Hospitals that reuse their keyhole instruments have asked us for a reusable 5 mm laparoscopic grasper: two small jaws on a long shaft, worked by a ringed handle.
Surgeons want one that keeps a gentle hold on tissue by itself; sterile departments want one that they can really clean.

1. Shaft and shut jaws enter through a 5 mm trocar. They must pass a 5.1 mm ring gauge, with nothing proud that could cut the trocar's seal.
2. At least 280 mm of shaft must be usable. The whole instrument must lie in our tray, 460 x 130 x 20 mm inside, and weigh under 110 g.
3. The thumb alone opens the jaws, to at least 50 degrees in all, with never more than 10 N at the thumb.
4. With the hand relaxed, the tips hold with at least 1.5 N. Squeezing adds grip. A 40 N squeeze, at any opening, must leave no permanent set.
5. 10 N sideways at the tip must not leave the shaft bent. Twisting the jaws with 0.1 N m must not loosen anything.
6. The abdomen is inflated to 15 mmHg. The instrument must hold 30 mmHg in a leak test.
7. Staff must strip it by hand, without tools, and brush right through the shaft. It is then steamed at 134 C.
8. Each ring must clear at least 25 x 20 mm for a gloved finger.
9. A bent shaft or worn jaws must be replaceable without scrapping the handle.
10. Steels follow ISO 7153-1.
11. We expect 3,000 a year. This is a middle-priced instrument: cost matters, but hospitals pay for long life.

The maker is a surgical instrument works that forges, turns and finishes steel. Tooling has to earn its keep at this volume, and assembly is by hand at a bench. Holes under 2 mm cannot be ground after hardening.

## Design

**What the brief fixes**

The 5 mm shaft sets the scale: everything that drives the jaws must pass inside it. I use three load cases.

- A 40 N squeeze at any opening.
- A misuse case of 350 N in the rod with the jaws shut, which is about 82 N at the thumb, the spring's 5.5 N included.
- 10 N across the tip, which is 10 x 320 = 3,200 N mm where the shaft enters the handle.

**Holding and opening**

1. **A spring holds the jaws shut; there is no ratchet.** The thumb ring moves only 59.4 x sin 7° = 7.2 mm. Ratchet teeth 1 mm apart would leave steps of more than 1 mm at the tips, and the hold would depend on the last squeeze. A spring holds at any thickness and lets go with one thumb movement.

2. **The handle pivot lies 14 mm from the rod.** The thumb ring's centre is 59.4 mm from the pivot, so the ratio is 4.2. At 8 mm the ratio would be 7.4, but the handle's notch for the seal cap reaches 5.4 mm from the rod's axis. It would then pass 2.6 mm above the pivot's centre and cut into the lug, only 0.6 mm from the screw's 4 mm seat. At 14 mm, 7° of lever gives 14 x tan 7° = 1.7 mm of stroke.

3. **The spring is 1.6 mm wire, coiled round the pivot screw.** With about 48 mm of working length, its rate is 190,000 x 0.322 / 48 = 1,270 N mm per radian, or 22.2 per degree. About 14.6° of preload gives 325 N mm shut and 480 open: 5.5 and 8.1 N at the thumb. Wire of 1.8 mm with the same force when shut would take 9.7 N open and leave only 0.3 N for drag. The thinner wire bears 480 / 0.402 = 1,190 MPa when open, against a strength of about 1,700. The coil's curvature raises this to about 1,380 at the inside, so the fatigue life has still to be calculated.

**Jaws inside 5 mm**

4. **Two links drive two jaws.** The alternative is a rod pin sliding in slots in the jaw tails. With the rod pin in the same place, it would travel about 3.5 mm within each turning jaw. A 1.5 mm pin would then need slots 5 mm long, with a line contact that slides under full grip. Links cost four more small pieces, but their round bearings spread the load. Tails of 3.31 mm and links of 4 mm turn each jaw 29° as the rod pin moves from 6.93 to 5.24 mm behind the jaw pin.

5. **The slot is filled to within 0.1 mm.** Each jaw's plate is 1.2 mm thick. A 0.8 mm rod eye with a 0.8 mm link on each side makes 2.4 mm in a 2.5 mm slot. The clevis cheeks therefore keep the links on the rod pin, which needs no heads.

6. **Both jaws are one part, turned over.** Each has two staggered rows of six blunt teeth, which mesh with those of its twin. Shut, the jaws form a 5 mm bullet.

**A shaft that can be brushed**

7. **Jaws, clevis, rod and ball form one insert that draws out forwards.** A flushing port on a closed shaft would allow rinsing but no brush. Here the rear pieces pass through the tube's 3.2 mm bore, which is then open from end to end.

8. **The insert screws in by hand and is keyed by the lever.** Finger tightness alone may not resist 0.1 N m. Two flats, 1.6 mm across, on the ball's stem lie in the lever's 1.7 mm slot and stop the rod turning. With the lever off, the insert unscrews.

9. **The tube is 5 x 0.9 mm half-hard 304.** Its section modulus is 10.2 mm³, so 10 N at the tip gives 3,200 / 10.2 = 313 MPa, against a yield of 750. Even the full moment on the set screw's 4.5 mm groove would give only 3,200 / 6.7 = 480.

10. **The tube slides into a socket brazed to the handle.** A shoulder takes the squeeze, and a set screw holds the tube and its angle. The screw bears in a groove, so its marks don't jam the tube when it is changed.

**Keeping the gas in**

11. **One silicone cap seals twice.** A 3.5 mm band grips the tube's 4.2 mm end, and a 1.6 mm lip hugs the 2 mm sliding stem. At full opening the lip is still 0.5 mm clear of the flats.

12. **A ball joins rod and lever.** It slides about 0.4 mm in its drilled pocket, so the lever's arc doesn't bend the rod.

**How each piece is made**

- Front handle and thumb lever: 420, drop forged with 5° of draft, joint faces milled, hardened. Forging suits the curved arms and rings.
- Socket, clevis, rod ball and pivot screw: turned 420, hardened after the clevis's pin hole is reamed.
- Jaws: 420, metal injection moulded along the pin, holes reamed, then hardened. At 6,000 a year this avoids milling the teeth.
- Links: 420 blanked from strip. The webs round the holes are too thin to punch, so the holes are drilled and reamed, before hardening.
- Jaw pin and link pins: turned 304 shoulder rivets. Only a thin tenon is spread, so the shank keeps its 0.03 mm of play.
- Rod pin: 420 wire, hardened and ground.
- Rod: half-hard 304 wire, coined flat for the eye and threaded.
- Tube: sawn from stock, tapped in front and turned at the rear.
- Spring: 301 wire, bent and stress relieved.
- Seal cap: compression moulded, with one core for both sealing faces.
- Bought: one set screw, ISO 4026 M2.5 x 4.

**Order of assembly**

1. Braze the socket into the handle during the hardening heat; finish them as one. Slide in the tube.
2. Press the rod pin into the rod, hang the links on it and rivet a jaw to each.
3. Slide the clevis over the rod from the rear and rivet the jaw pin.
4. Screw on the ball to a gauge, with thread lock, to the nearest half turn that lines up its flats. The 0.4 mm pitch sets the length within 0.1 mm.
5. Screw the insert into the tube, turn the jaws into the plane of the rings and tighten the set screw.
6. Stretch on the cap, hook the lever up onto the ball, drop in the spring's foot, fit the pivot screw finger tight and spring the hook behind the arm.

**Check against the brief**

1. Trocar: met as drawn, 5.0 mm; each instrument is gauged. The jaw tails stand about 1.3 mm out of the clevis when open, so the jaws must be shut on the way in and out.
2. Size: met. 320 mm of shaft; 411 x 116 x about 13 mm; about 90 g.
3. Opening: met as drawn, 59°, and 52° with 0.15 mm of play and 0.1 mm of setting error both against it. That leaves 0.07 mm of stroke for error in the milled stop, whose tolerance must be settled. Thumb force: to be tested. The spring takes 8.1 N, which leaves 1.9 N at the thumb, or 1.9 x 4.24 = 8 N at the rod, for drag from seal and pins. The lip presses on about 1.2 mm of the stem at roughly 0.5 MPa, so even with a friction of 1 it should take only 3.14 x 2 x 1.2 x 0.5 = 3.8 N of that. The drag has to be measured before release.
4. Hold: 325 / 14 = 23 N in the rod gives about 2.1 N at the tips before friction; to be tested. Squeezing adds grip: met, 4.24 N in the rod per newton at the thumb. 40 N squeeze: met in the jaw's web, not yet shown for the link pins. The worst case is fully open, with 40 x 4.24 + 34 = 204 N in the rod and about 410 MPa in the jaw's web, against roughly 1,200 for hardened 420. Each link pin then carries 131 N, and 183 N in the misuse case; the bending at its 1.1 mm tenon has to be worked out before release. A proof squeeze should confirm the hole edges.
5. Side load: met, 313 MPa in the tube and at most 480 in its groove, against 750. Twist: to be tested. The rod winds up about 15° and springs back, and its thread lock must survive steam ageing.
6. Leak at 30 mmHg: to be tested.
7. Stripping by hand and brushing the tube: met. Cleaning and steam life: to be tested. The riveted joints and the rod's guide in the clevis can only be rinsed; if soil stays there, the clevis needs flushing slots.
8. Rings: met, 28 x 23 mm.
9. Repair: met. Tube and insert can be changed; only the socket is permanent.
10. Steels: to be tested. The grades 420, 304 and 301 must be checked against the standard, with certificates.
11. Cost: not costed; dies and moulds must be priced against 3,000 a year. Long life: missed. The pivot screw has no thread lock, which is the price of stripping without tools. If it backs out in use, the jaws lose their hold on tissue, so before release it must get a lock that fingers can still overcome, tested after repeated steaming. In a 40 N squeeze the rod's 204 N and the thumb's 40 N bear on the screw's 4 mm shoulder, where friction can turn it with about 0.2 x 244 x 2 = 98 N mm. A catch that withstands this, yields to fingers and doesn't wear out with daily stripping has still to be worked out; the model doesn't have one yet.

design.py (build123d, millimetres) builds the pieces and their assembly, and ends with product, the parts list, where each made piece names the folder of its shop programs. Its other words: bodies: what moves as one, the first standing still; joins: how the copies of a body hold; joints: a tree, each at 0 in the pose drawn; stops: copies that meet at the end of a range; loops: pins that close a linkage; springs: their two ends; order: each copy with the way it comes from, and how far; show: about six seconds of the product at work; stands: false if it is held, hung or bolted down; set: formed after fitting; along: threaded on before the wire is fixed; yearly: how many are made in a year; spec: the ratings, loads, sizes and flows of such a product; turn: leaves its place by turning.

FILE: design.py
"""Reusable 5 mm laparoscopic grasper with two moving jaws, held shut by a wire spring. It strips by hand for washing."""

from math import acos, asin, atan2, cos, degrees, hypot, radians, sin, sqrt

from build123d import *


# Stations along the shaft, from the tip. The instrument lies on its side.
JAW_X, TUBE_X, SOCKET_X, CAP_X, PIVOT_X = 11.5, 25.5, 320, 338.5, 355
AXIS_Z = 5
CRANK = 14  # from the handle pivot to the shaft's axis
SWING = 7  # degrees of thumb lever from shut to open
PLAY, END_PLAY, CLEAR, BRAZE_GAP, LEAD_IN = 0.03, 0.1, 0.2, 0.05, 0.3

# Shaft and rod
SHAFT_D = 5  # mates with a 5 mm trocar
SLOT_W, SLOT_END = 2.5, 11
TUBE_L, TUBE_WALL, STUB_D, STUB_L = 325, 0.9, 4.2, 15  # the stub runs through the socket into the cap
WAIST_D, WAIST_W, SEAT_EDGE = 4.5, 2.4, 0.1  # groove for the set screw, chamfer into the socket
SPIGOT_D, SPIGOT_PITCH, SPIGOT_L, SPIGOT_RELIEF = 4, 0.5, 5, 3.3  # M4 x 0.5
TUBE_TAPPED, TUBE_DRILLED = 6, 7
ROD_D = 2
GUIDE_D = 2.1
EYE_D, EYE_R, EYE_T = 3.7, 1.6, 0.8
COINED_W, COINED_TO, RUNOUT = 3.9, 1.5, 2.4

# Rod ball, forward from its centre
BALL_D, BALL_NECK, BALL_BLEND = 3, 1.5, 0.2  # passes through the tube
STEM_FROM, STEM_TO, BALL_L = 2.2, 9.5, 17.5
FLATS_W, FLATS_FROM, FLATS_TO = 1.6, 1.8, 3.8  # they lie in the lever's slot, so the insert can't unscrew in use
ROD_PITCH, ROD_SCREWED, BALL_TAPPED, BALL_DRILLED = 0.4, 3, 4, 5.2  # M2

# Jaws, about their pin
JAW_W, JAW_NOSE, JAW_SCOOP, JAW_SHOULDER, JAW_GAP = 3.6, 4, 5.5, 1.8, 0.25
TEETH, TOOTH_PITCH, TOOTH_H, TOOTH_LAND = 6, 1.2, 0.5, 0.2
HUB_R, HUB_BLEND, WEB_L, WEB_TOP = 2, 1, 3.6, 2.4
TAIL, TAIL_EYE = Vector(3.1, -1.15), (3.2, -1.25, 1.15)
LINK_L, LINK_T, LINK_SMALL_R, LINK_BIG_R, LINK_WAIST = 4, 0.8, 1.05, 1.4, (1.5, 3.85, -3)
JAW_HOLE, JAW_SINK, JAW_TENON = 1.6, 2.2, 1.2
TAIL_HOLE, TAIL_SINK, LINK_TENON = 1.4, 1.7, 1.1
EYE_HOLE, LINK_HOLE, PIN_EDGE = 1.5, 1.55, 0.1  # the rod pin is tight in the one and runs in the other

# Socket and seal cap, each from its front face
SOCKET_D = 6
SOCKET_L, SOCKET_BORE, BEAD_TAPER, CROSS_HOLE = 26.5, 4.3, 1.5, 2.6
NECK_D, NECK_FROM, NECK_TO = 5.3, 21, 24  # groove that the cap snaps into
CAP_L, CAP_R, CAP_GAP, CAP_BLEND = 14.5, 5, 0.4, 0.8
CAP_SKIN = [(CAP_L, 4.8), (12, 4.8), (10, 4), (4, 4), (2.5, CAP_R), (0, CAP_R)]
CAP_END, CAP_GRIP, LIP_D = 2, 0.7, 1.6  # end wall, undersize on nipple and stub, hole for the rod

# Handles, about their pivot. An outline is a chain of arcs (x, y, r), hollow where r is negative.
THICK, DRAFT, EDGE_R = 5, 5, 0.8
THIN, THIN_FROM, THIN_TO, THIN_BLEND = 2.8, -10, -100, 500
RING_L, RING_W, RING_END_R, RIM = 28, 23, 10, 2.1
FINGER_RING, THUMB_RING = (-7.5, -60.5, 0), (42, -42, 27)  # x, y, tilt
HEAD_FROM, HEAD_TO, HEAD_TOP, SADDLE_Y, CUT_R = 1, 7, 17.5, 12, 1
LUG_R, LUG_T, LAP_R, STOP_FROM = 4, 3, 4.7, 4.8  # lap joint
BOSS_R, BOSS_T = 3, 2.5  # lengthens the thread under the lug
FRONT_LUG = [(3.3, -5, -1.5), (0, 0, LUG_R), (2.5, 5.5, -1.5)]
FRONT_TOP = [(-0.5, 8.5, 1.5), (-14, 11.5, -1.5), (-17.5, 11.5, 1.5), (-30.5, 11.5, 1.5)]  # with stock to mill
FRONT_ARM = [(-27, 11, 5), (-19, -10.5, -16), (-2, -41.5, -2.5)]
FINGER_REST = [(-14.5, -83, -7), (5.5, -85.5, 13), (-1, -96, 1.1), (7.5, -84.5, -12.7), (2, -81.5, -7)]
LEVER_HEAD = [(HEAD_TO + 50, 10.5, -50), (HEAD_TO - 1.5, HEAD_TOP - 1.5, 1.5), (1.5, HEAD_TOP - 1.5, 1.5)]
LEVER_EYE = [(-1.5, 5.5, -1.5), (0, 0, LUG_R), (0.5, -7, -3)]
LEVER_BELLY, CROOK = (73, -6.5, 60), (26.5, -30.5, -3.5)
FRONT_LAP = [(-2, 15, 1), (0, 0, LAP_R), (8, -11, 1), (8, 15, 1)]
LEVER_LAP = [(0, 0, LAP_R), (-6, 11.5, 1), (-6, -14.5, 1)]
SET_SCREW_X = -27.5
SET_SCREW_D, SET_SCREW_L, SET_SCREW_KEY = 2.5, 4, 1.3  # ISO 4026 M2.5 x 4

# Pivot screw and spring
KNOB_D, KNOB_T, KNOB_EDGE, KNURLS, KNURL_DEPTH = 10, 1.8, 0.2, 48, 0.15
COLLAR_D, COLLAR_T, PIVOT_HOLE, PILOT_L = 6, 3.7, 4, 1.8  # the shoulder is let into the lug by PILOT_L
THREAD_D, THREAD_PITCH, RELIEF_D, RELIEF_W = 3, 0.5, 2.3, 1  # M3
WIRE_D, WIRE_BEND = 1.6, 2.7
LEG_ANGLE, KNEE, KNEE_R = -66, 13, 60
HOOK_START, HOOK_TOP, HOOK_ANGLE = (19, -36, 5.5), 9.5, 230
FOOT = Vector(-2, 6.5)
COIL_R, COIL_PITCH, FOOT_HOLE, WIRE_END = 4.25, 1.85, 1.65, -2.3

# Sizes that follow
STACK = EYE_T / 2 + LINK_T
JAW_RIVET = (JAW_HOLE, JAW_SINK, JAW_TENON, -SLOT_W / 2, SHAFT_D / 2)
LINK_RIVET = (TAIL_HOLE, TAIL_SINK, LINK_TENON, -EYE_T / 2, STACK)
TAIL_X = JAW_X + TAIL.X
EYE_X = TAIL_X + sqrt(LINK_L**2 - TAIL.Y**2)
LINK_SLANT = degrees(asin(TAIL.Y / LINK_L))
POCKET_X, POCKET_FLOOR, ROD_SLOT = (HEAD_FROM + HEAD_TO) / 2, CRANK - BALL_D / 2, BALL_NECK + CLEAR
BALL_X = PIVOT_X + POCKET_X
ROD_L = BALL_X - BALL_L + ROD_SCREWED - EYE_X
SEAM = TUBE_X - JAW_X
TUBE_BORE = SHAFT_D - 2 * TUBE_WALL
SEAT_FROM, SEAT_TO = SOCKET_X - TUBE_X, TUBE_L - STUB_L
SOCKET_DEPTH = SEAT_TO - SEAT_FROM
CROSS_HOLE_X = PIVOT_X + SET_SCREW_X - SOCKET_X
WAIST_X = SEAT_FROM + CROSS_HOLE_X
NOTCH_X, NOTCH_Y = CAP_X - PIVOT_X - CAP_GAP, CRANK - CAP_R - CAP_GAP
LAP_Z = LUG_T - THICK / 2
SHANK_L, SHOULDER_L = LUG_T + BOSS_T, THICK - LUG_T + END_PLAY
WIRE_Z = LAP_Z + SHOULDER_L + COLLAR_T - (WIRE_D + END_PLAY) / 2
DRILL_POINT = 0.3  # length of a drill's point, in diameters


def outline(arcs):
    """The face inside a chain of arcs, taken anticlockwise and joined by tangents."""
    runs = []
    for (x0, y0, r0), (x1, y1, r1) in zip(arcs, arcs[1:] + arcs[:1]):
        way = atan2(y1 - y0, x1 - x0) - asin(round((r1 - r0) / hypot(x1 - x0, y1 - y0), 12))
        out = Vector(sin(way), -cos(way))
        runs.append((Vector(x0, y0) + out * r0, Vector(x1, y1) + out * r1, (cos(way), sin(way))))
    with BuildLine() as line:
        for (start, end, way), following in zip(runs, runs[1:] + runs[:1]):
            if start != end:
                Line(start, end)
            TangentArc(end, following[0], tangent=way)
    return Face(line.wire())


def oval(x, y, tilt, rim=0):
    """The top, left, bottom and right arc of a ring."""
    end, bulge = RING_L / 2 - RING_END_R, RING_W / 2 - RING_END_R
    side = (end**2 - bulge**2) / (2 * bulge)
    arcs = [(0, end, RING_END_R), (side, 0, side + RING_W / 2), (0, -end, RING_END_R), (-side, 0, side + RING_W / 2)]
    c, s = cos(radians(tilt)), sin(radians(tilt))
    return [(x + u * c - v * s, y + u * s + v * c, r + rim) for u, v, r in arcs]


def forging(arcs, ring):
    """A handle as forged: parted on its middle plane, drafted, thinner toward the ring, edges round."""
    with BuildPart() as blank:
        with BuildSketch():
            add(outline(arcs))
            add(outline(oval(*ring)), mode=Mode.SUBTRACT)
        extrude(amount=THICK / 2)
        draft(blank.faces().filter_by(Plane.XY, reverse=True), Plane.XY, DRAFT)
        with BuildSketch(Plane.YZ):
            with BuildLine():
                slope = FilletPolyline((0, THICK / 2), (THIN_FROM, THICK / 2), (THIN_TO, THIN / 2), radius=THIN_BLEND)
                Polyline(slope @ 1, (THIN_TO, THICK), (0, THICK), slope @ 0)
            make_face()
        extrude(amount=THIN_TO, both=True, mode=Mode.SUBTRACT)
        flats = blank.faces().filter_by(lambda face: face.normal_at().Z > 0.9)
        wall_edges = (blank.faces() - flats).edges()
        fillet([edge for edge in flats.edges() if edge in wall_edges], EDGE_R)
        mirror(about=Plane.XY)
    return blank.part


def front_forging():
    top, left, bottom, right = oval(*FINGER_RING, RIM)
    with BuildPart() as blank:
        with BuildSketch(Plane.XY.offset(LAP_Z - SHANK_L)):
            Circle(BOSS_R)
        extrude(amount=SHANK_L, taper=-DRAFT)
        fillet(blank.edges().sort_by(Axis.Z)[0], EDGE_R)
        add(forging([*FRONT_LUG, *FRONT_TOP, *FRONT_ARM, top, left, bottom, *FINGER_REST, bottom, right], FINGER_RING))
    return blank.part


def lever_forging():
    top, left, bottom, right = oval(*THUMB_RING, RIM)
    return forging([*LEVER_HEAD, *LEVER_EYE, LEVER_BELLY, left, bottom, right, top, CROOK], THUMB_RING)


def stop_room(side, lean=0):
    """What is milled away in front of (-1) or behind (1) the face of the lever's head, which is the opening stop."""
    c, s = cos(radians(lean)), sin(radians(lean))
    face = [((HEAD_FROM + side * CUT_R - y * s) / c, y, CUT_R) for y in (HEAD_TOP, STOP_FROM + CUT_R)]
    return outline([*face, (side * HEAD_TOP, STOP_FROM + CUT_R, CUT_R)][::side])


def make_front_handle():
    with BuildPart() as handle:
        add(front_forging())
        with BuildSketch(Plane.XY.offset(LAP_Z)):
            add(outline(FRONT_LAP))
        extrude(amount=THICK, mode=Mode.SUBTRACT)
        with BuildSketch():  # top land, notch for the cap, opening stop
            with Locations((0, SADDLE_Y)):
                Rectangle(PIVOT_X - SOCKET_X, CAP_R, align=(Align.MAX, Align.MIN))
            with Locations((NOTCH_X, NOTCH_Y)):
                RectangleRounded(2 * CAP_L, CAP_R, CUT_R, align=Align.MIN)
            add(stop_room(1, SWING))
        extrude(amount=THICK, both=True, mode=Mode.SUBTRACT)
        with BuildSketch(Plane.YZ), Locations((CRANK - BRAZE_GAP, 0)):  # saddle
            Circle(SOCKET_D / 2)
        extrude(amount=SOCKET_X - PIVOT_X, mode=Mode.SUBTRACT)
        with Locations((0, 0, LAP_Z)):
            CounterBoreHole(THREAD_D / 2, PIVOT_HOLE / 2, PILOT_L)
        with Locations(FOOT):
            Hole(FOOT_HOLE / 2)
        with Locations(Location((SET_SCREW_X, 0, 0), (90, 0, 0))):
            Hole(SET_SCREW_D / 2)
    return handle.part


def make_thumb_lever():
    with BuildPart() as lever:
        add(lever_forging())
        with BuildSketch(Plane.XY.offset(LAP_Z)):
            add(outline(LEVER_LAP))
        extrude(amount=-THICK, mode=Mode.SUBTRACT)
        extrude(stop_room(-1), amount=THICK, both=True, mode=Mode.SUBTRACT)
        Hole(PIVOT_HOLE / 2)
        with BuildSketch(), Locations((POCKET_X, POCKET_FLOOR)):  # drilled pocket for the ball
            Polygon((0, -DRILL_POINT * BALL_D), (BALL_D / 2, 0), (BALL_D / 2, CRANK), (0, CRANK))
        revolve(axis=Axis((POCKET_X, 0, 0), (0, 1, 0)), mode=Mode.SUBTRACT)
        with Locations((0, POCKET_FLOOR)):  # slot for the rod
            Box(2 * POCKET_X, CRANK, ROD_SLOT, align=(Align.CENTER, Align.MIN, Align.CENTER), mode=Mode.SUBTRACT)
    return lever.part


def make_socket():
    r, neck, seat, bore = SOCKET_D / 2, NECK_D / 2, SHAFT_D / 2, SOCKET_BORE / 2
    with BuildPart() as socket:
        with BuildSketch():
            Polygon((0, r), (0, seat), (SOCKET_DEPTH, seat), (SOCKET_DEPTH, bore), (SOCKET_L, bore), (SOCKET_L, neck),
                    (SOCKET_L - BEAD_TAPER, r), (NECK_TO, r), (NECK_TO, neck), (NECK_FROM, neck), (NECK_FROM, r))
        revolve(axis=Axis.X)
        with BuildSketch(Plane.XZ), Locations((CROSS_HOLE_X, 0)):  # lets the set screw bear on the tube
            Circle(CROSS_HOLE / 2)
        extrude(amount=r, mode=Mode.SUBTRACT)
    return socket.part


def make_shaft_tube():
    r, seat, waist, stub, bore = SHAFT_D / 2, (SHAFT_D - PLAY) / 2, WAIST_D / 2, STUB_D / 2, TUBE_BORE / 2
    with BuildPart() as tube:
        with BuildSketch():  # seat for the socket, shoulder for the rod's pull, stub for the cap
            Polygon((0, r), (0, bore), (TUBE_L, bore), (TUBE_L, stub - CLEAR), (TUBE_L - 2 * CLEAR, stub), (SEAT_TO, stub),
                    (SEAT_TO, seat - SEAT_EDGE), (SEAT_TO - LEAD_IN, seat), (SEAT_FROM, seat), (SEAT_FROM - LEAD_IN, r))
            with Locations((WAIST_X, r)):
                Rectangle(WAIST_W, 2 * (r - waist), mode=Mode.SUBTRACT)
        revolve(axis=Axis.X)
        with Locations(Plane.ZY):  # the clevis screws in
            CounterBoreHole((SPIGOT_D - SPIGOT_PITCH) / 2, SPIGOT_D / 2, TUBE_TAPPED, TUBE_DRILLED)
    return tube.part


def make_clevis():
    r, thread, relief = SHAFT_D / 2, SPIGOT_D / 2, SPIGOT_RELIEF / 2
    with BuildPart() as clevis:
        with BuildSketch(Plane.YZ.offset(-r)):
            Circle(r)
        extrude(amount=r + SEAM)
        with BuildSketch():  # the nose is round about the pin
            Rectangle(SHAFT_D, 2 * SHAFT_D, align=(Align.MAX, Align.CENTER))
            Circle(r, mode=Mode.SUBTRACT)
        extrude(amount=SHAFT_D, both=True, mode=Mode.SUBTRACT)
        Box(2 * SLOT_END, 2 * SHAFT_D, SLOT_W, mode=Mode.SUBTRACT)
        with BuildSketch(), Locations((SEAM, 0)):  # threaded spigot
            Polygon((0, 0), (SPIGOT_L, 0), (SPIGOT_L, relief), (SPIGOT_L - thread + relief, thread), (RELIEF_W, thread),
                    (RELIEF_W, relief), (0, relief))
        revolve(axis=Axis.X)
        with Locations(Plane.YZ.offset(SEAM + SPIGOT_L)):
            Hole(GUIDE_D / 2)
        with Locations(Plane.XY.offset(r)):  # one cheek takes the head of the pin, the other its tenon
            CounterSinkHole(JAW_HOLE / 2, JAW_SINK / 2, depth=r, counter_sink_angle=90)
        with Locations(Plane.YX.offset(r)):
            CounterSinkHole(JAW_TENON / 2, JAW_HOLE / 2, depth=r, counter_sink_angle=90)
    return clevis.part


def make_jaw():
    r, root, (x, y, eye) = SHAFT_D / 2, TOOTH_H / 2, TAIL_EYE
    foot, land = (TOOTH_PITCH - TOOTH_LAND) / 2, TOOTH_LAND / 2
    with BuildPart() as jaw:
        with BuildSketch(Plane.YZ.offset(-JAW_SHOULDER)):
            Circle(r + JAW_GAP)
        extrude(amount=-JAW_X)
        for side in (1, -1):  # two staggered rows of blunt teeth mesh with those of the twin jaw
            with BuildSketch():
                with Locations((0, root)):
                    Rectangle(2 * JAW_X, SHAFT_D, align=Align.MAX)
                with Locations([((k + 0.5 + side / 4) * TOOTH_PITCH - JAW_X, 0) for k in range(TEETH)]):
                    Polygon((-foot, root), (-land, -root), (land, -root), (foot, root), mode=Mode.SUBTRACT)
            extrude(amount=side * SHAFT_D, mode=Mode.SUBTRACT)
        with BuildSketch(Plane.YZ):  # a vee between the rows centres the jaws
            Polygon((0, 0), (-TOOTH_H, root), (-TOOTH_H, -root))
        extrude(amount=-2 * JAW_X, mode=Mode.SUBTRACT)
        with BuildSketch(Plane.XZ):  # scooped flanks
            with BuildLine():
                scoop = TangentArc((-JAW_SCOOP, JAW_W / 2), (-JAW_SHOULDER, r), tangent=(1, 0))
                Polyline(scoop @ 1, (0, SHAFT_D), (-JAW_X, SHAFT_D), (-JAW_X, JAW_W / 2), scoop @ 0)
            make_face()
            mirror(about=Plane.XZ)
        extrude(amount=SHAFT_D, both=True, mode=Mode.SUBTRACT)
        Hole(r + JAW_GAP)  # clears the nose of the clevis
        with BuildSketch() as plate:  # web, hub and tail fill half the slot; the hollow clears the twin's tail
            add(outline([(0, 0, HUB_R), TAIL_EYE, (x, -y, -eye - CLEAR)]))
            Polygon((0, root), (0, HUB_R), (-JAW_SHOULDER, WEB_TOP), (-WEB_L, WEB_TOP), (-WEB_L, root))
            fillet(plate.vertices().sort_by_distance((-HUB_R, root, 0))[0], HUB_BLEND)
        extrude(amount=STACK)
        with BuildSketch(), Locations(Location((x, y), 180)):  # boss that the link lies on
            Circle(eye)
        extrude(amount=PLAY - EYE_T / 2)
        with BuildSketch():  # the shut jaws form a bullet of the shaft's diameter
            with BuildLine():
                nose = EllipticalCenterArc((JAW_NOSE - JAW_X, 0), JAW_NOSE, r, start_angle=180, arc_size=90)
                Polyline(nose @ 1, (SLOT_END, -r), (SLOT_END, 0), nose @ 0)
            make_face()
        revolve(axis=Axis.X, mode=Mode.INTERSECT)
        Hole(JAW_HOLE / 2)
        with Locations((TAIL.X, TAIL.Y, STACK)):
            CounterSinkHole(TAIL_HOLE / 2, TAIL_SINK / 2, counter_sink_angle=90)
    return jaw.part


def make_link():
    x, y, r = LINK_WAIST
    with BuildPart() as link:
        extrude(outline([(0, 0, LINK_SMALL_R), (x, -y, r), (LINK_L, 0, LINK_BIG_R), (x, y, r)]), amount=LINK_T)
        with Locations((0, 0, LINK_T)):
            CounterSinkHole(LINK_TENON / 2, TAIL_HOLE / 2, counter_sink_angle=90)
        with Locations((LINK_L, 0)):
            Hole(LINK_HOLE / 2)
    return link.part


def rivet(hole, sink, tenon, shoulder, end):
    """A pivot rivet as set. Head and shank keep their play; only the tenon is spread, and clamps its piece on the shoulder."""
    shank, head, tenon, spread = (hole - PLAY) / 2, (sink - PLAY) / 2, tenon / 2, hole / 2
    with BuildPart() as pin:
        with BuildSketch(Plane.XZ):
            Polygon((0, -end), (spread, -end), (tenon, spread - tenon - end), (tenon, shoulder), (shank, shoulder),
                    (shank, end - head + shank), (head, end), (0, end))
        revolve()
    return pin.part


def make_jaw_pin():
    with BuildPart() as pin:
        add(rivet(*JAW_RIVET))
        Cylinder(SHAFT_D / 2, SHAFT_D, rotation=(0, 90, 0), mode=Mode.INTERSECT)  # dressed flush with the cheeks
    return pin.part


def make_link_pin():
    return rivet(*LINK_RIVET)


def make_rod_pin():
    with BuildPart() as pin:
        Cylinder((LINK_HOLE - PLAY) / 2, 2 * STACK)  # the cheeks of the clevis keep the links on its ends
        chamfer(pin.edges().filter_by(GeomType.CIRCLE), PIN_EDGE)
    return pin.part


def make_rod():
    with BuildPart() as rod:
        with BuildSketch(Plane.YZ.offset(COINED_TO)):
            Rectangle(COINED_W, EYE_T)
        with BuildSketch(Plane.YZ.offset(COINED_TO + RUNOUT)):
            Circle(ROD_D / 2)
        loft()
        extrude(rod.faces().sort_by(Axis.X)[-1], amount=ROD_L - COINED_TO - RUNOUT)
        extrude(rod.faces().sort_by(Axis.X)[0], amount=EYE_D)
        with BuildSketch() as trim:  # the coined flat is turned to a round eye
            with Locations((-EYE_D / 2, 0)):
                Rectangle(ROD_L + EYE_D, EYE_D / 2, align=Align.MIN)
            fillet(trim.vertices().group_by(Axis.X)[0].sort_by(Axis.Y)[-1], EYE_R)
        revolve(axis=Axis.X, mode=Mode.INTERSECT)
        Hole(EYE_HOLE / 2)
        chamfer(rod.edges().sort_by(Axis.X)[-1], LEAD_IN)
    return rod.part


def make_rod_ball():
    """A whole ball on a neck, a stem with flats for the lever and a round for the cap's lip, and a tapped sleeve in the tube."""
    r, stem, neck = BALL_D / 2, ROD_D / 2, BALL_NECK / 2
    with BuildPart() as ball:
        with BuildSketch() as profile:
            Circle((BALL_D - PLAY) / 2)
            split(bisect_by=Plane.ZX)
            Polygon((0, 0), (0, neck), (stem - neck - STEM_FROM, neck), (-STEM_FROM, stem), (-STEM_TO, stem),
                    (stem - r - STEM_TO, r), (LEAD_IN - BALL_L, r), (-BALL_L, r - LEAD_IN), (-BALL_L, 0))
            fillet(profile.vertices().sort_by_distance((-r, neck, 0))[0], BALL_BLEND)
        revolve(axis=Axis.X)
        with BuildSketch(Plane.ZY.offset(FLATS_FROM)):
            Circle(r)
            Rectangle(FLATS_W, 2 * BALL_D, mode=Mode.SUBTRACT)
        extrude(amount=FLATS_TO - FLATS_FROM, mode=Mode.SUBTRACT)
        with Locations(Plane.ZY.offset(BALL_L)):
            CounterBoreHole((ROD_D - ROD_PITCH) / 2, stem, BALL_TAPPED, BALL_DRILLED)
    return ball.part

def cap_room():
    """The inside of the cap as moulded: a flared mouth, a rib for the socket's groove, a band for the tube, a lip for the rod."""
    wide, neck, band = ((d - CAP_GRIP) / 2 for d in (SOCKET_D, NECK_D, STUB_D))
    rib_from, rib_to, nipple = (SOCKET_X + x - CAP_X for x in (NECK_FROM, NECK_TO, SOCKET_L))
    lip, ramp, floor = LIP_D / 2, CAP_END / 2, CAP_L - CAP_END
    with BuildPart() as room:
        with BuildSketch():
            Polygon((0, 0), (CAP_L, 0), (CAP_L, lip), (floor + ramp, lip), (floor, band), (nipple + ramp, band), (nipple, wide),
                    (rib_to, wide), (rib_to, neck), (rib_from + ramp, neck), (rib_from, wide),
                    (ramp, wide), (0, SOCKET_D / 2 + LEAD_IN))
        revolve(axis=Axis.X)
    return room.part


def make_seal_cap():
    with BuildPart() as cap:
        with BuildSketch() as profile:
            Polygon((0, 0), (CAP_L, 0), *CAP_SKIN)
            fillet(profile.vertices().filter_by(lambda corner: corner.Y > 0), CAP_BLEND)
        revolve(axis=Axis.X)
        add(cap_room(), mode=Mode.SUBTRACT)
    return cap.part

def make_pivot_screw():
    thread, relief, shoulder, collar = THREAD_D / 2, RELIEF_D / 2, (PIVOT_HOLE - PLAY) / 2, COLLAR_D / 2
    under_knob = SHOULDER_L + COLLAR_T
    with BuildPart() as screw:
        with BuildSketch(Plane.XY.offset(under_knob)):
            Circle(KNOB_D / 2)
        extrude(amount=KNOB_T)
        chamfer(screw.edges().filter_by(GeomType.CIRCLE), KNOB_EDGE)
        with BuildSketch(Plane.XY.offset(under_knob)), PolarLocations(KNOB_D / 2, KNURLS):  # straight knurl
            RegularPolygon(KNURL_DEPTH, 4)
        extrude(amount=KNOB_T, mode=Mode.SUBTRACT)
        with BuildSketch(Plane.XZ):  # thread, relief, shoulder for lug and lever, collar for the spring
            Polygon((0, under_knob), (0, -SHANK_L), (relief, -SHANK_L), (thread, thread - relief - SHANK_L),
                    (thread, -PILOT_L - RELIEF_W), (relief, -PILOT_L - RELIEF_W), (relief, -PILOT_L),
                    (shoulder - KNOB_EDGE, -PILOT_L), (shoulder, KNOB_EDGE - PILOT_L), (shoulder, SHOULDER_L),
                    (collar - LEAD_IN, SHOULDER_L), (collar, SHOULDER_L + LEAD_IN), (collar, under_knob))
        revolve()
    return screw.part


def spring_path():
    """The wire's centre line as fitted: foot in the front handle, coil round the collar, hook in the lever's crook."""
    end, top = Vector(0, 0, WIRE_END), Vector(0, 0, HOOK_TOP)
    centre = Vector(COIL_R - (COLLAR_D + WIRE_D) / 2, 0)  # the coil leans on the collar, with room to wind up
    reach = FOOT - centre
    on = degrees(atan2(reach.Y, reach.X) + acos(COIL_R / reach.length))
    rise = COIL_PITCH * (1 + (LEG_ANGLE + 270 - on) / 360)
    coil = Pos(centre.X, 0, WIRE_Z - rise) * Rot(Z=on) * Edge.make_helix(COIL_PITCH, rise, COIL_R)
    low, high = coil @ 0 - (coil % 0) * LEAD_IN, coil @ 1 + (coil % 1) * LEAD_IN  # from here both legs lie level
    knee = high + Vector(KNEE, 0).rotate(Axis.Z, LEG_ANGLE)
    hook = Vector(CROOK[:2]) + Vector(-CROOK[2] - WIRE_D / 2, 0).rotate(Axis.Z, HOOK_ANGLE)
    with BuildLine() as path:
        FilletPolyline(FOOT + end, FOOT + (0, 0, low.Z), low, coil @ 0, radius=WIRE_BEND)
        add(coil)
        FilletPolyline(coil @ 1, high, knee, HOOK_START, hook + top, hook + end, radius=[WIRE_BEND, KNEE_R, WIRE_BEND, WIRE_BEND])
    return path.wire()


def make_spring():
    path = spring_path()
    with BuildPart() as spring:
        with BuildSketch(Plane(path @ 0)):
            Circle(WIRE_D / 2)
        sweep(path=path)
    return spring.part


def make_set_screw():
    with BuildPart() as screw:
        with BuildSketch():
            Circle(SET_SCREW_D / 2)
        extrude(amount=-SET_SCREW_L)
        chamfer(screw.edges().sort_by(Axis.Z)[0], LEAD_IN)
        with BuildSketch():
            RegularPolygon(SET_SCREW_KEY / 2, 6, major_radius=False)
        extrude(amount=-SET_SCREW_KEY, mode=Mode.SUBTRACT)
    return screw.part


def at(x, y=0, z=0):
    """A place in the product, from the tip and the shaft's axis."""
    return (x, y, AXIS_Z + z)


def by_pivot(x=0, y=0, z=0):
    """A place in the product, from the handle pivot."""
    return at(PIVOT_X + x, y - CRANK, z)


if __name__ == "__main__":
    jaw, link, link_pin = make_jaw(), make_link(), make_link_pin()
    assembly = Compound(children=[
        Location(by_pivot()) * make_front_handle(),  # Front handle-1
        Location(at(SOCKET_X)) * make_socket(),  # Socket-1
        Location(at(TUBE_X)) * make_shaft_tube(),  # Shaft tube-1
        Location(at(PIVOT_X + SET_SCREW_X, -WAIST_D / 2 - SET_SCREW_L), (90, 0, 0)) * make_set_screw(),  # Set screw-1
        Location(at(JAW_X)) * make_clevis(),  # Clevis-1
        Location(at(JAW_X)) * jaw,  # Jaw-1
        Location(at(JAW_X), (180, 0, 0)) * jaw,  # Jaw-2
        Location(at(JAW_X)) * make_jaw_pin(),  # Jaw pin-1
        Location(at(TAIL_X, TAIL.Y, -EYE_T / 2), (180, 0, LINK_SLANT)) * link,  # Link-1
        Location(at(TAIL_X, -TAIL.Y, EYE_T / 2), (0, 0, LINK_SLANT)) * link,  # Link-2
        Location(at(TAIL_X, TAIL.Y)) * link_pin,  # Link pin-1
        Location(at(TAIL_X, -TAIL.Y), (180, 0, 0)) * link_pin,  # Link pin-2
        Location(at(EYE_X)) * make_rod_pin(),  # Rod pin-1
        Location(at(EYE_X)) * make_rod(),  # Rod-1
        Location(at(BALL_X)) * make_rod_ball(),  # Rod ball-1
        Location(at(CAP_X)) * make_seal_cap(),  # Seal cap-1
        Location(by_pivot()) * make_thumb_lever(),  # Thumb lever-1
        Location(by_pivot()) * make_spring(),  # Spring-1
        Location(by_pivot(z=LAP_Z)) * make_pivot_screw(),  # Pivot screw-1
    ])

FRONT, REAR, TOP, BOTTOM, ABOVE, BELOW = [-1, 0, 0], [1, 0, 0], [0, 1, 0], [0, -1, 0], [0, 0, 1], [0, 0, -1]
STEEL_420 = "stainless steel 420"
STEEL_304 = "stainless steel 304"  # drawn half hard, to a yield of 750 MPa
SPRING_WIRE = "stainless spring steel 301"
SATIN, BRIGHT = "brushed stainless steel", "polished stainless steel"
UNHOOK = 30  # degrees that the lever swings about the ball to leave its lap
spring_foot, spring_hook = spring_path().positions([0, 1])
M2, M3, M4_FINE = {"d": ROD_D, "pitch": ROD_PITCH}, {"d": THREAD_D, "pitch": THREAD_PITCH}, {"d": SPIGOT_D, "pitch": SPIGOT_PITCH}

product = {
    "name": "Laparoscopic grasper, 5 mm",
    "yearly": 3000,
    "pieces": {
        "Front handle": {"folder": "front_handle", "material": STEEL_420, "finish": SATIN,
                         "threads": [{**M3, "male": False, "from": [0, 0, LAP_Z - PILOT_L], "to": [0, 0, LAP_Z - SHANK_L]}]},
        "Thumb lever": {"folder": "thumb_lever", "material": STEEL_420, "finish": SATIN},
        "Socket": {"folder": "socket", "material": STEEL_420, "finish": SATIN},
        "Shaft tube": {"folder": "shaft_tube", "material": STEEL_304, "finish": BRIGHT,
                       "threads": [{**M4_FINE, "male": False, "from": [0, 0, 0], "to": [TUBE_TAPPED, 0, 0]}]},
        "Clevis": {"folder": "clevis", "material": STEEL_420, "finish": BRIGHT,
                   "threads": [{**M4_FINE, "male": True, "from": [SEAM + RELIEF_W, 0, 0], "to": [SEAM + SPIGOT_L, 0, 0]}]},
        "Jaw": {"folder": "jaw", "material": STEEL_420, "finish": SATIN},
        "Jaw pin": {"folder": "jaw_pin", "material": STEEL_304, "finish": BRIGHT, "set": True},
        "Link": {"folder": "link", "material": STEEL_420, "finish": SATIN},
        "Link pin": {"folder": "link_pin", "material": STEEL_304, "finish": SATIN, "set": True},
        "Rod pin": {"folder": "rod_pin", "material": STEEL_420, "finish": BRIGHT},
        "Rod": {"folder": "rod", "material": STEEL_304, "finish": BRIGHT,
                "threads": [{**M2, "male": True, "from": [ROD_L - BALL_TAPPED, 0, 0], "to": [ROD_L, 0, 0]}]},
        "Rod ball": {"folder": "rod_ball", "material": STEEL_420, "finish": BRIGHT,
                     "threads": [{**M2, "male": False, "from": [-BALL_L, 0, 0], "to": [BALL_TAPPED - BALL_L, 0, 0]}]},
        "Seal cap": {"folder": "seal_cap", "material": "silicone", "finish": "#a4a5a3 rubber"},
        "Spring": {"folder": "spring", "material": SPRING_WIRE, "finish": BRIGHT},
        "Pivot screw": {"folder": "pivot_screw", "material": STEEL_420, "finish": SATIN,
                        "threads": [{**M3, "male": True, "from": [0, 0, -PILOT_L - RELIEF_W], "to": [0, 0, -SHANK_L]}]},
        "Set screw": {"bought": "ISO4026 M2.5x4", "material": STEEL_304, "finish": SATIN},
    },
    "bodies": {
        "frame": ["Front handle-1"],
        "lever": ["Thumb lever-1"],
        "rod": ["Rod-1", "Rod ball-1", "Rod pin-1"],
        "upper jaw": ["Jaw-1"],
        "lower jaw": ["Jaw-2"],
        "first link": ["Link-1", "Link pin-1"],
        "second link": ["Link-2", "Link pin-2"],
    },
    "joins": [
        ["Socket-1", "Front handle-1", "solder"],  # nickel brazed under vacuum in the hardening heat, then finished as one
        ["Rod pin-1", "Rod-1", "press"],
        ["Rod ball-1", "Rod-1", "glue"],  # screwed on to a gauge, jaws shut and flats in their plane; steam-proof thread lock
        ["Jaw pin-1", "Clevis-1", "stake"],
        ["Link pin-1", "Link-1", "stake"],
        ["Link pin-2", "Link-2", "stake"],
        ["Seal cap-1", "Socket-1", "snap"],  # stretched over nipple, stub and stem, but drawn as moulded
    ],
    "joints": [
        {"name": "thumb", "type": "hinge", "on": "frame", "moves": "lever", "at": by_pivot(), "axis": ABOVE, "range": [0, SWING]},
        {"name": "rod", "type": "slide", "on": "frame", "moves": "rod", "at": at(EYE_X), "axis": FRONT},
        {"name": "upper jaw", "type": "hinge", "on": "frame", "moves": "upper jaw", "at": at(JAW_X), "axis": BELOW},
        {"name": "lower jaw", "type": "hinge", "on": "frame", "moves": "lower jaw", "at": at(JAW_X), "axis": ABOVE},
        {"name": "first link", "type": "hinge", "on": "rod", "moves": "first link", "at": at(EYE_X), "axis": ABOVE},
        {"name": "second link", "type": "hinge", "on": "rod", "moves": "second link", "at": at(EYE_X), "axis": ABOVE},
    ],
    "loops": [
        {"between": ["lever", "rod"], "type": "slot", "at": at(BALL_X), "axis": ABOVE, "along": TOP},
        {"between": ["upper jaw", "first link"], "at": at(TAIL_X, TAIL.Y), "axis": ABOVE},
        {"between": ["lower jaw", "second link"], "at": at(TAIL_X, -TAIL.Y), "axis": ABOVE},
    ],
    "stops": [
        {"joint": "thumb", "at": 0, "between": ["Jaw-1", "Jaw-2"]},
        {"joint": "thumb", "at": SWING, "between": ["Thumb lever-1", "Front handle-1"]},
    ],
    "springs": [{"copy": "Spring-1", "from": ["frame", by_pivot(*spring_foot)], "to": ["lever", by_pivot(*spring_hook)]}],
    "order": [
        {"put": ["Front handle-1"]},
        {"put": ["Socket-1"], "from": TOP, "travel": 10},  # a jig screw in stop-off locates it and keeps braze out of the thread
        {"put": ["Shaft tube-1"], "from": FRONT, "travel": 40},
        {"group": "insert", "steps": [
            {"put": ["Rod-1"]},
            {"put": ["Rod pin-1"], "from": ABOVE, "travel": 5},
            {"put": ["Link-1"], "from": BELOW, "travel": 5},
            {"put": ["Link-2"], "from": ABOVE, "travel": 5},
            {"put": ["Jaw-1"], "from": ABOVE, "travel": 8},
            {"put": ["Link pin-1"], "from": ABOVE, "travel": 8},
            {"put": ["Jaw-2"], "turn": {"at": at(JAW_X), "axis": ABOVE, "angle": 20}, "from": BELOW, "travel": 8},
            {"put": ["Link pin-2"], "from": BELOW, "travel": 8},
            {"put": ["Clevis-1"], "from": REAR, "travel": BALL_X},
            {"put": ["Jaw pin-1"], "from": ABOVE, "travel": 10},
            {"put": ["Rod ball-1"], "from": REAR, "travel": 10},
        ]},
        {"put": ["@insert"], "from": FRONT, "travel": BALL_X},  # screwed in by hand, and drawn out whole for washing
        {"put": ["Set screw-1"], "from": BOTTOM, "travel": 10},  # clamps the tube, with the jaws turned into the plane of the rings
        {"put": ["Seal cap-1"], "from": REAR, "travel": 30},
        {"put": ["Thumb lever-1"], "turn": {"at": at(BALL_X), "axis": ABOVE, "angle": UNHOOK},
         "from": [sin(radians(UNHOOK)), -cos(radians(UNHOOK)), 0], "travel": 20},
        {"put": ["Spring-1"], "from": ABOVE, "travel": 15},  # its hook is sprung over the arm after the screw is in
        {"put": ["Pivot screw-1"], "from": ABOVE, "travel": 15},  # finger tight on the end of its shoulder
    ],
    "show": [
        {"move": {"thumb": SWING}, "seconds": 2},
        {"move": {"thumb": 0}, "seconds": 1.5},
        {"move": {"thumb": SWING}, "seconds": 1.5},
        {"move": {"thumb": 0}, "seconds": 1},
    ],
    "stands": False,
    "spec": {
        "size": [413, 115, None],
        "grams": 90,
        "use": "held, wet",
        "celsius": [10, 134],
        "work": [{"drive": "thumb", "by": "hand", "out": "upper jaw", "travel": 27, "newtons": 110}],  # 10 N at the tip
        "loads": [
            {"joint": "thumb", "newtons": 40},
            {"on": "Rod ball-1", "newtons": 350, "way": REAR},  # a full squeeze, 82 N at the thumb
            {"in": "Seal cap-1", "bar": 0.04},
        ],
    },
}
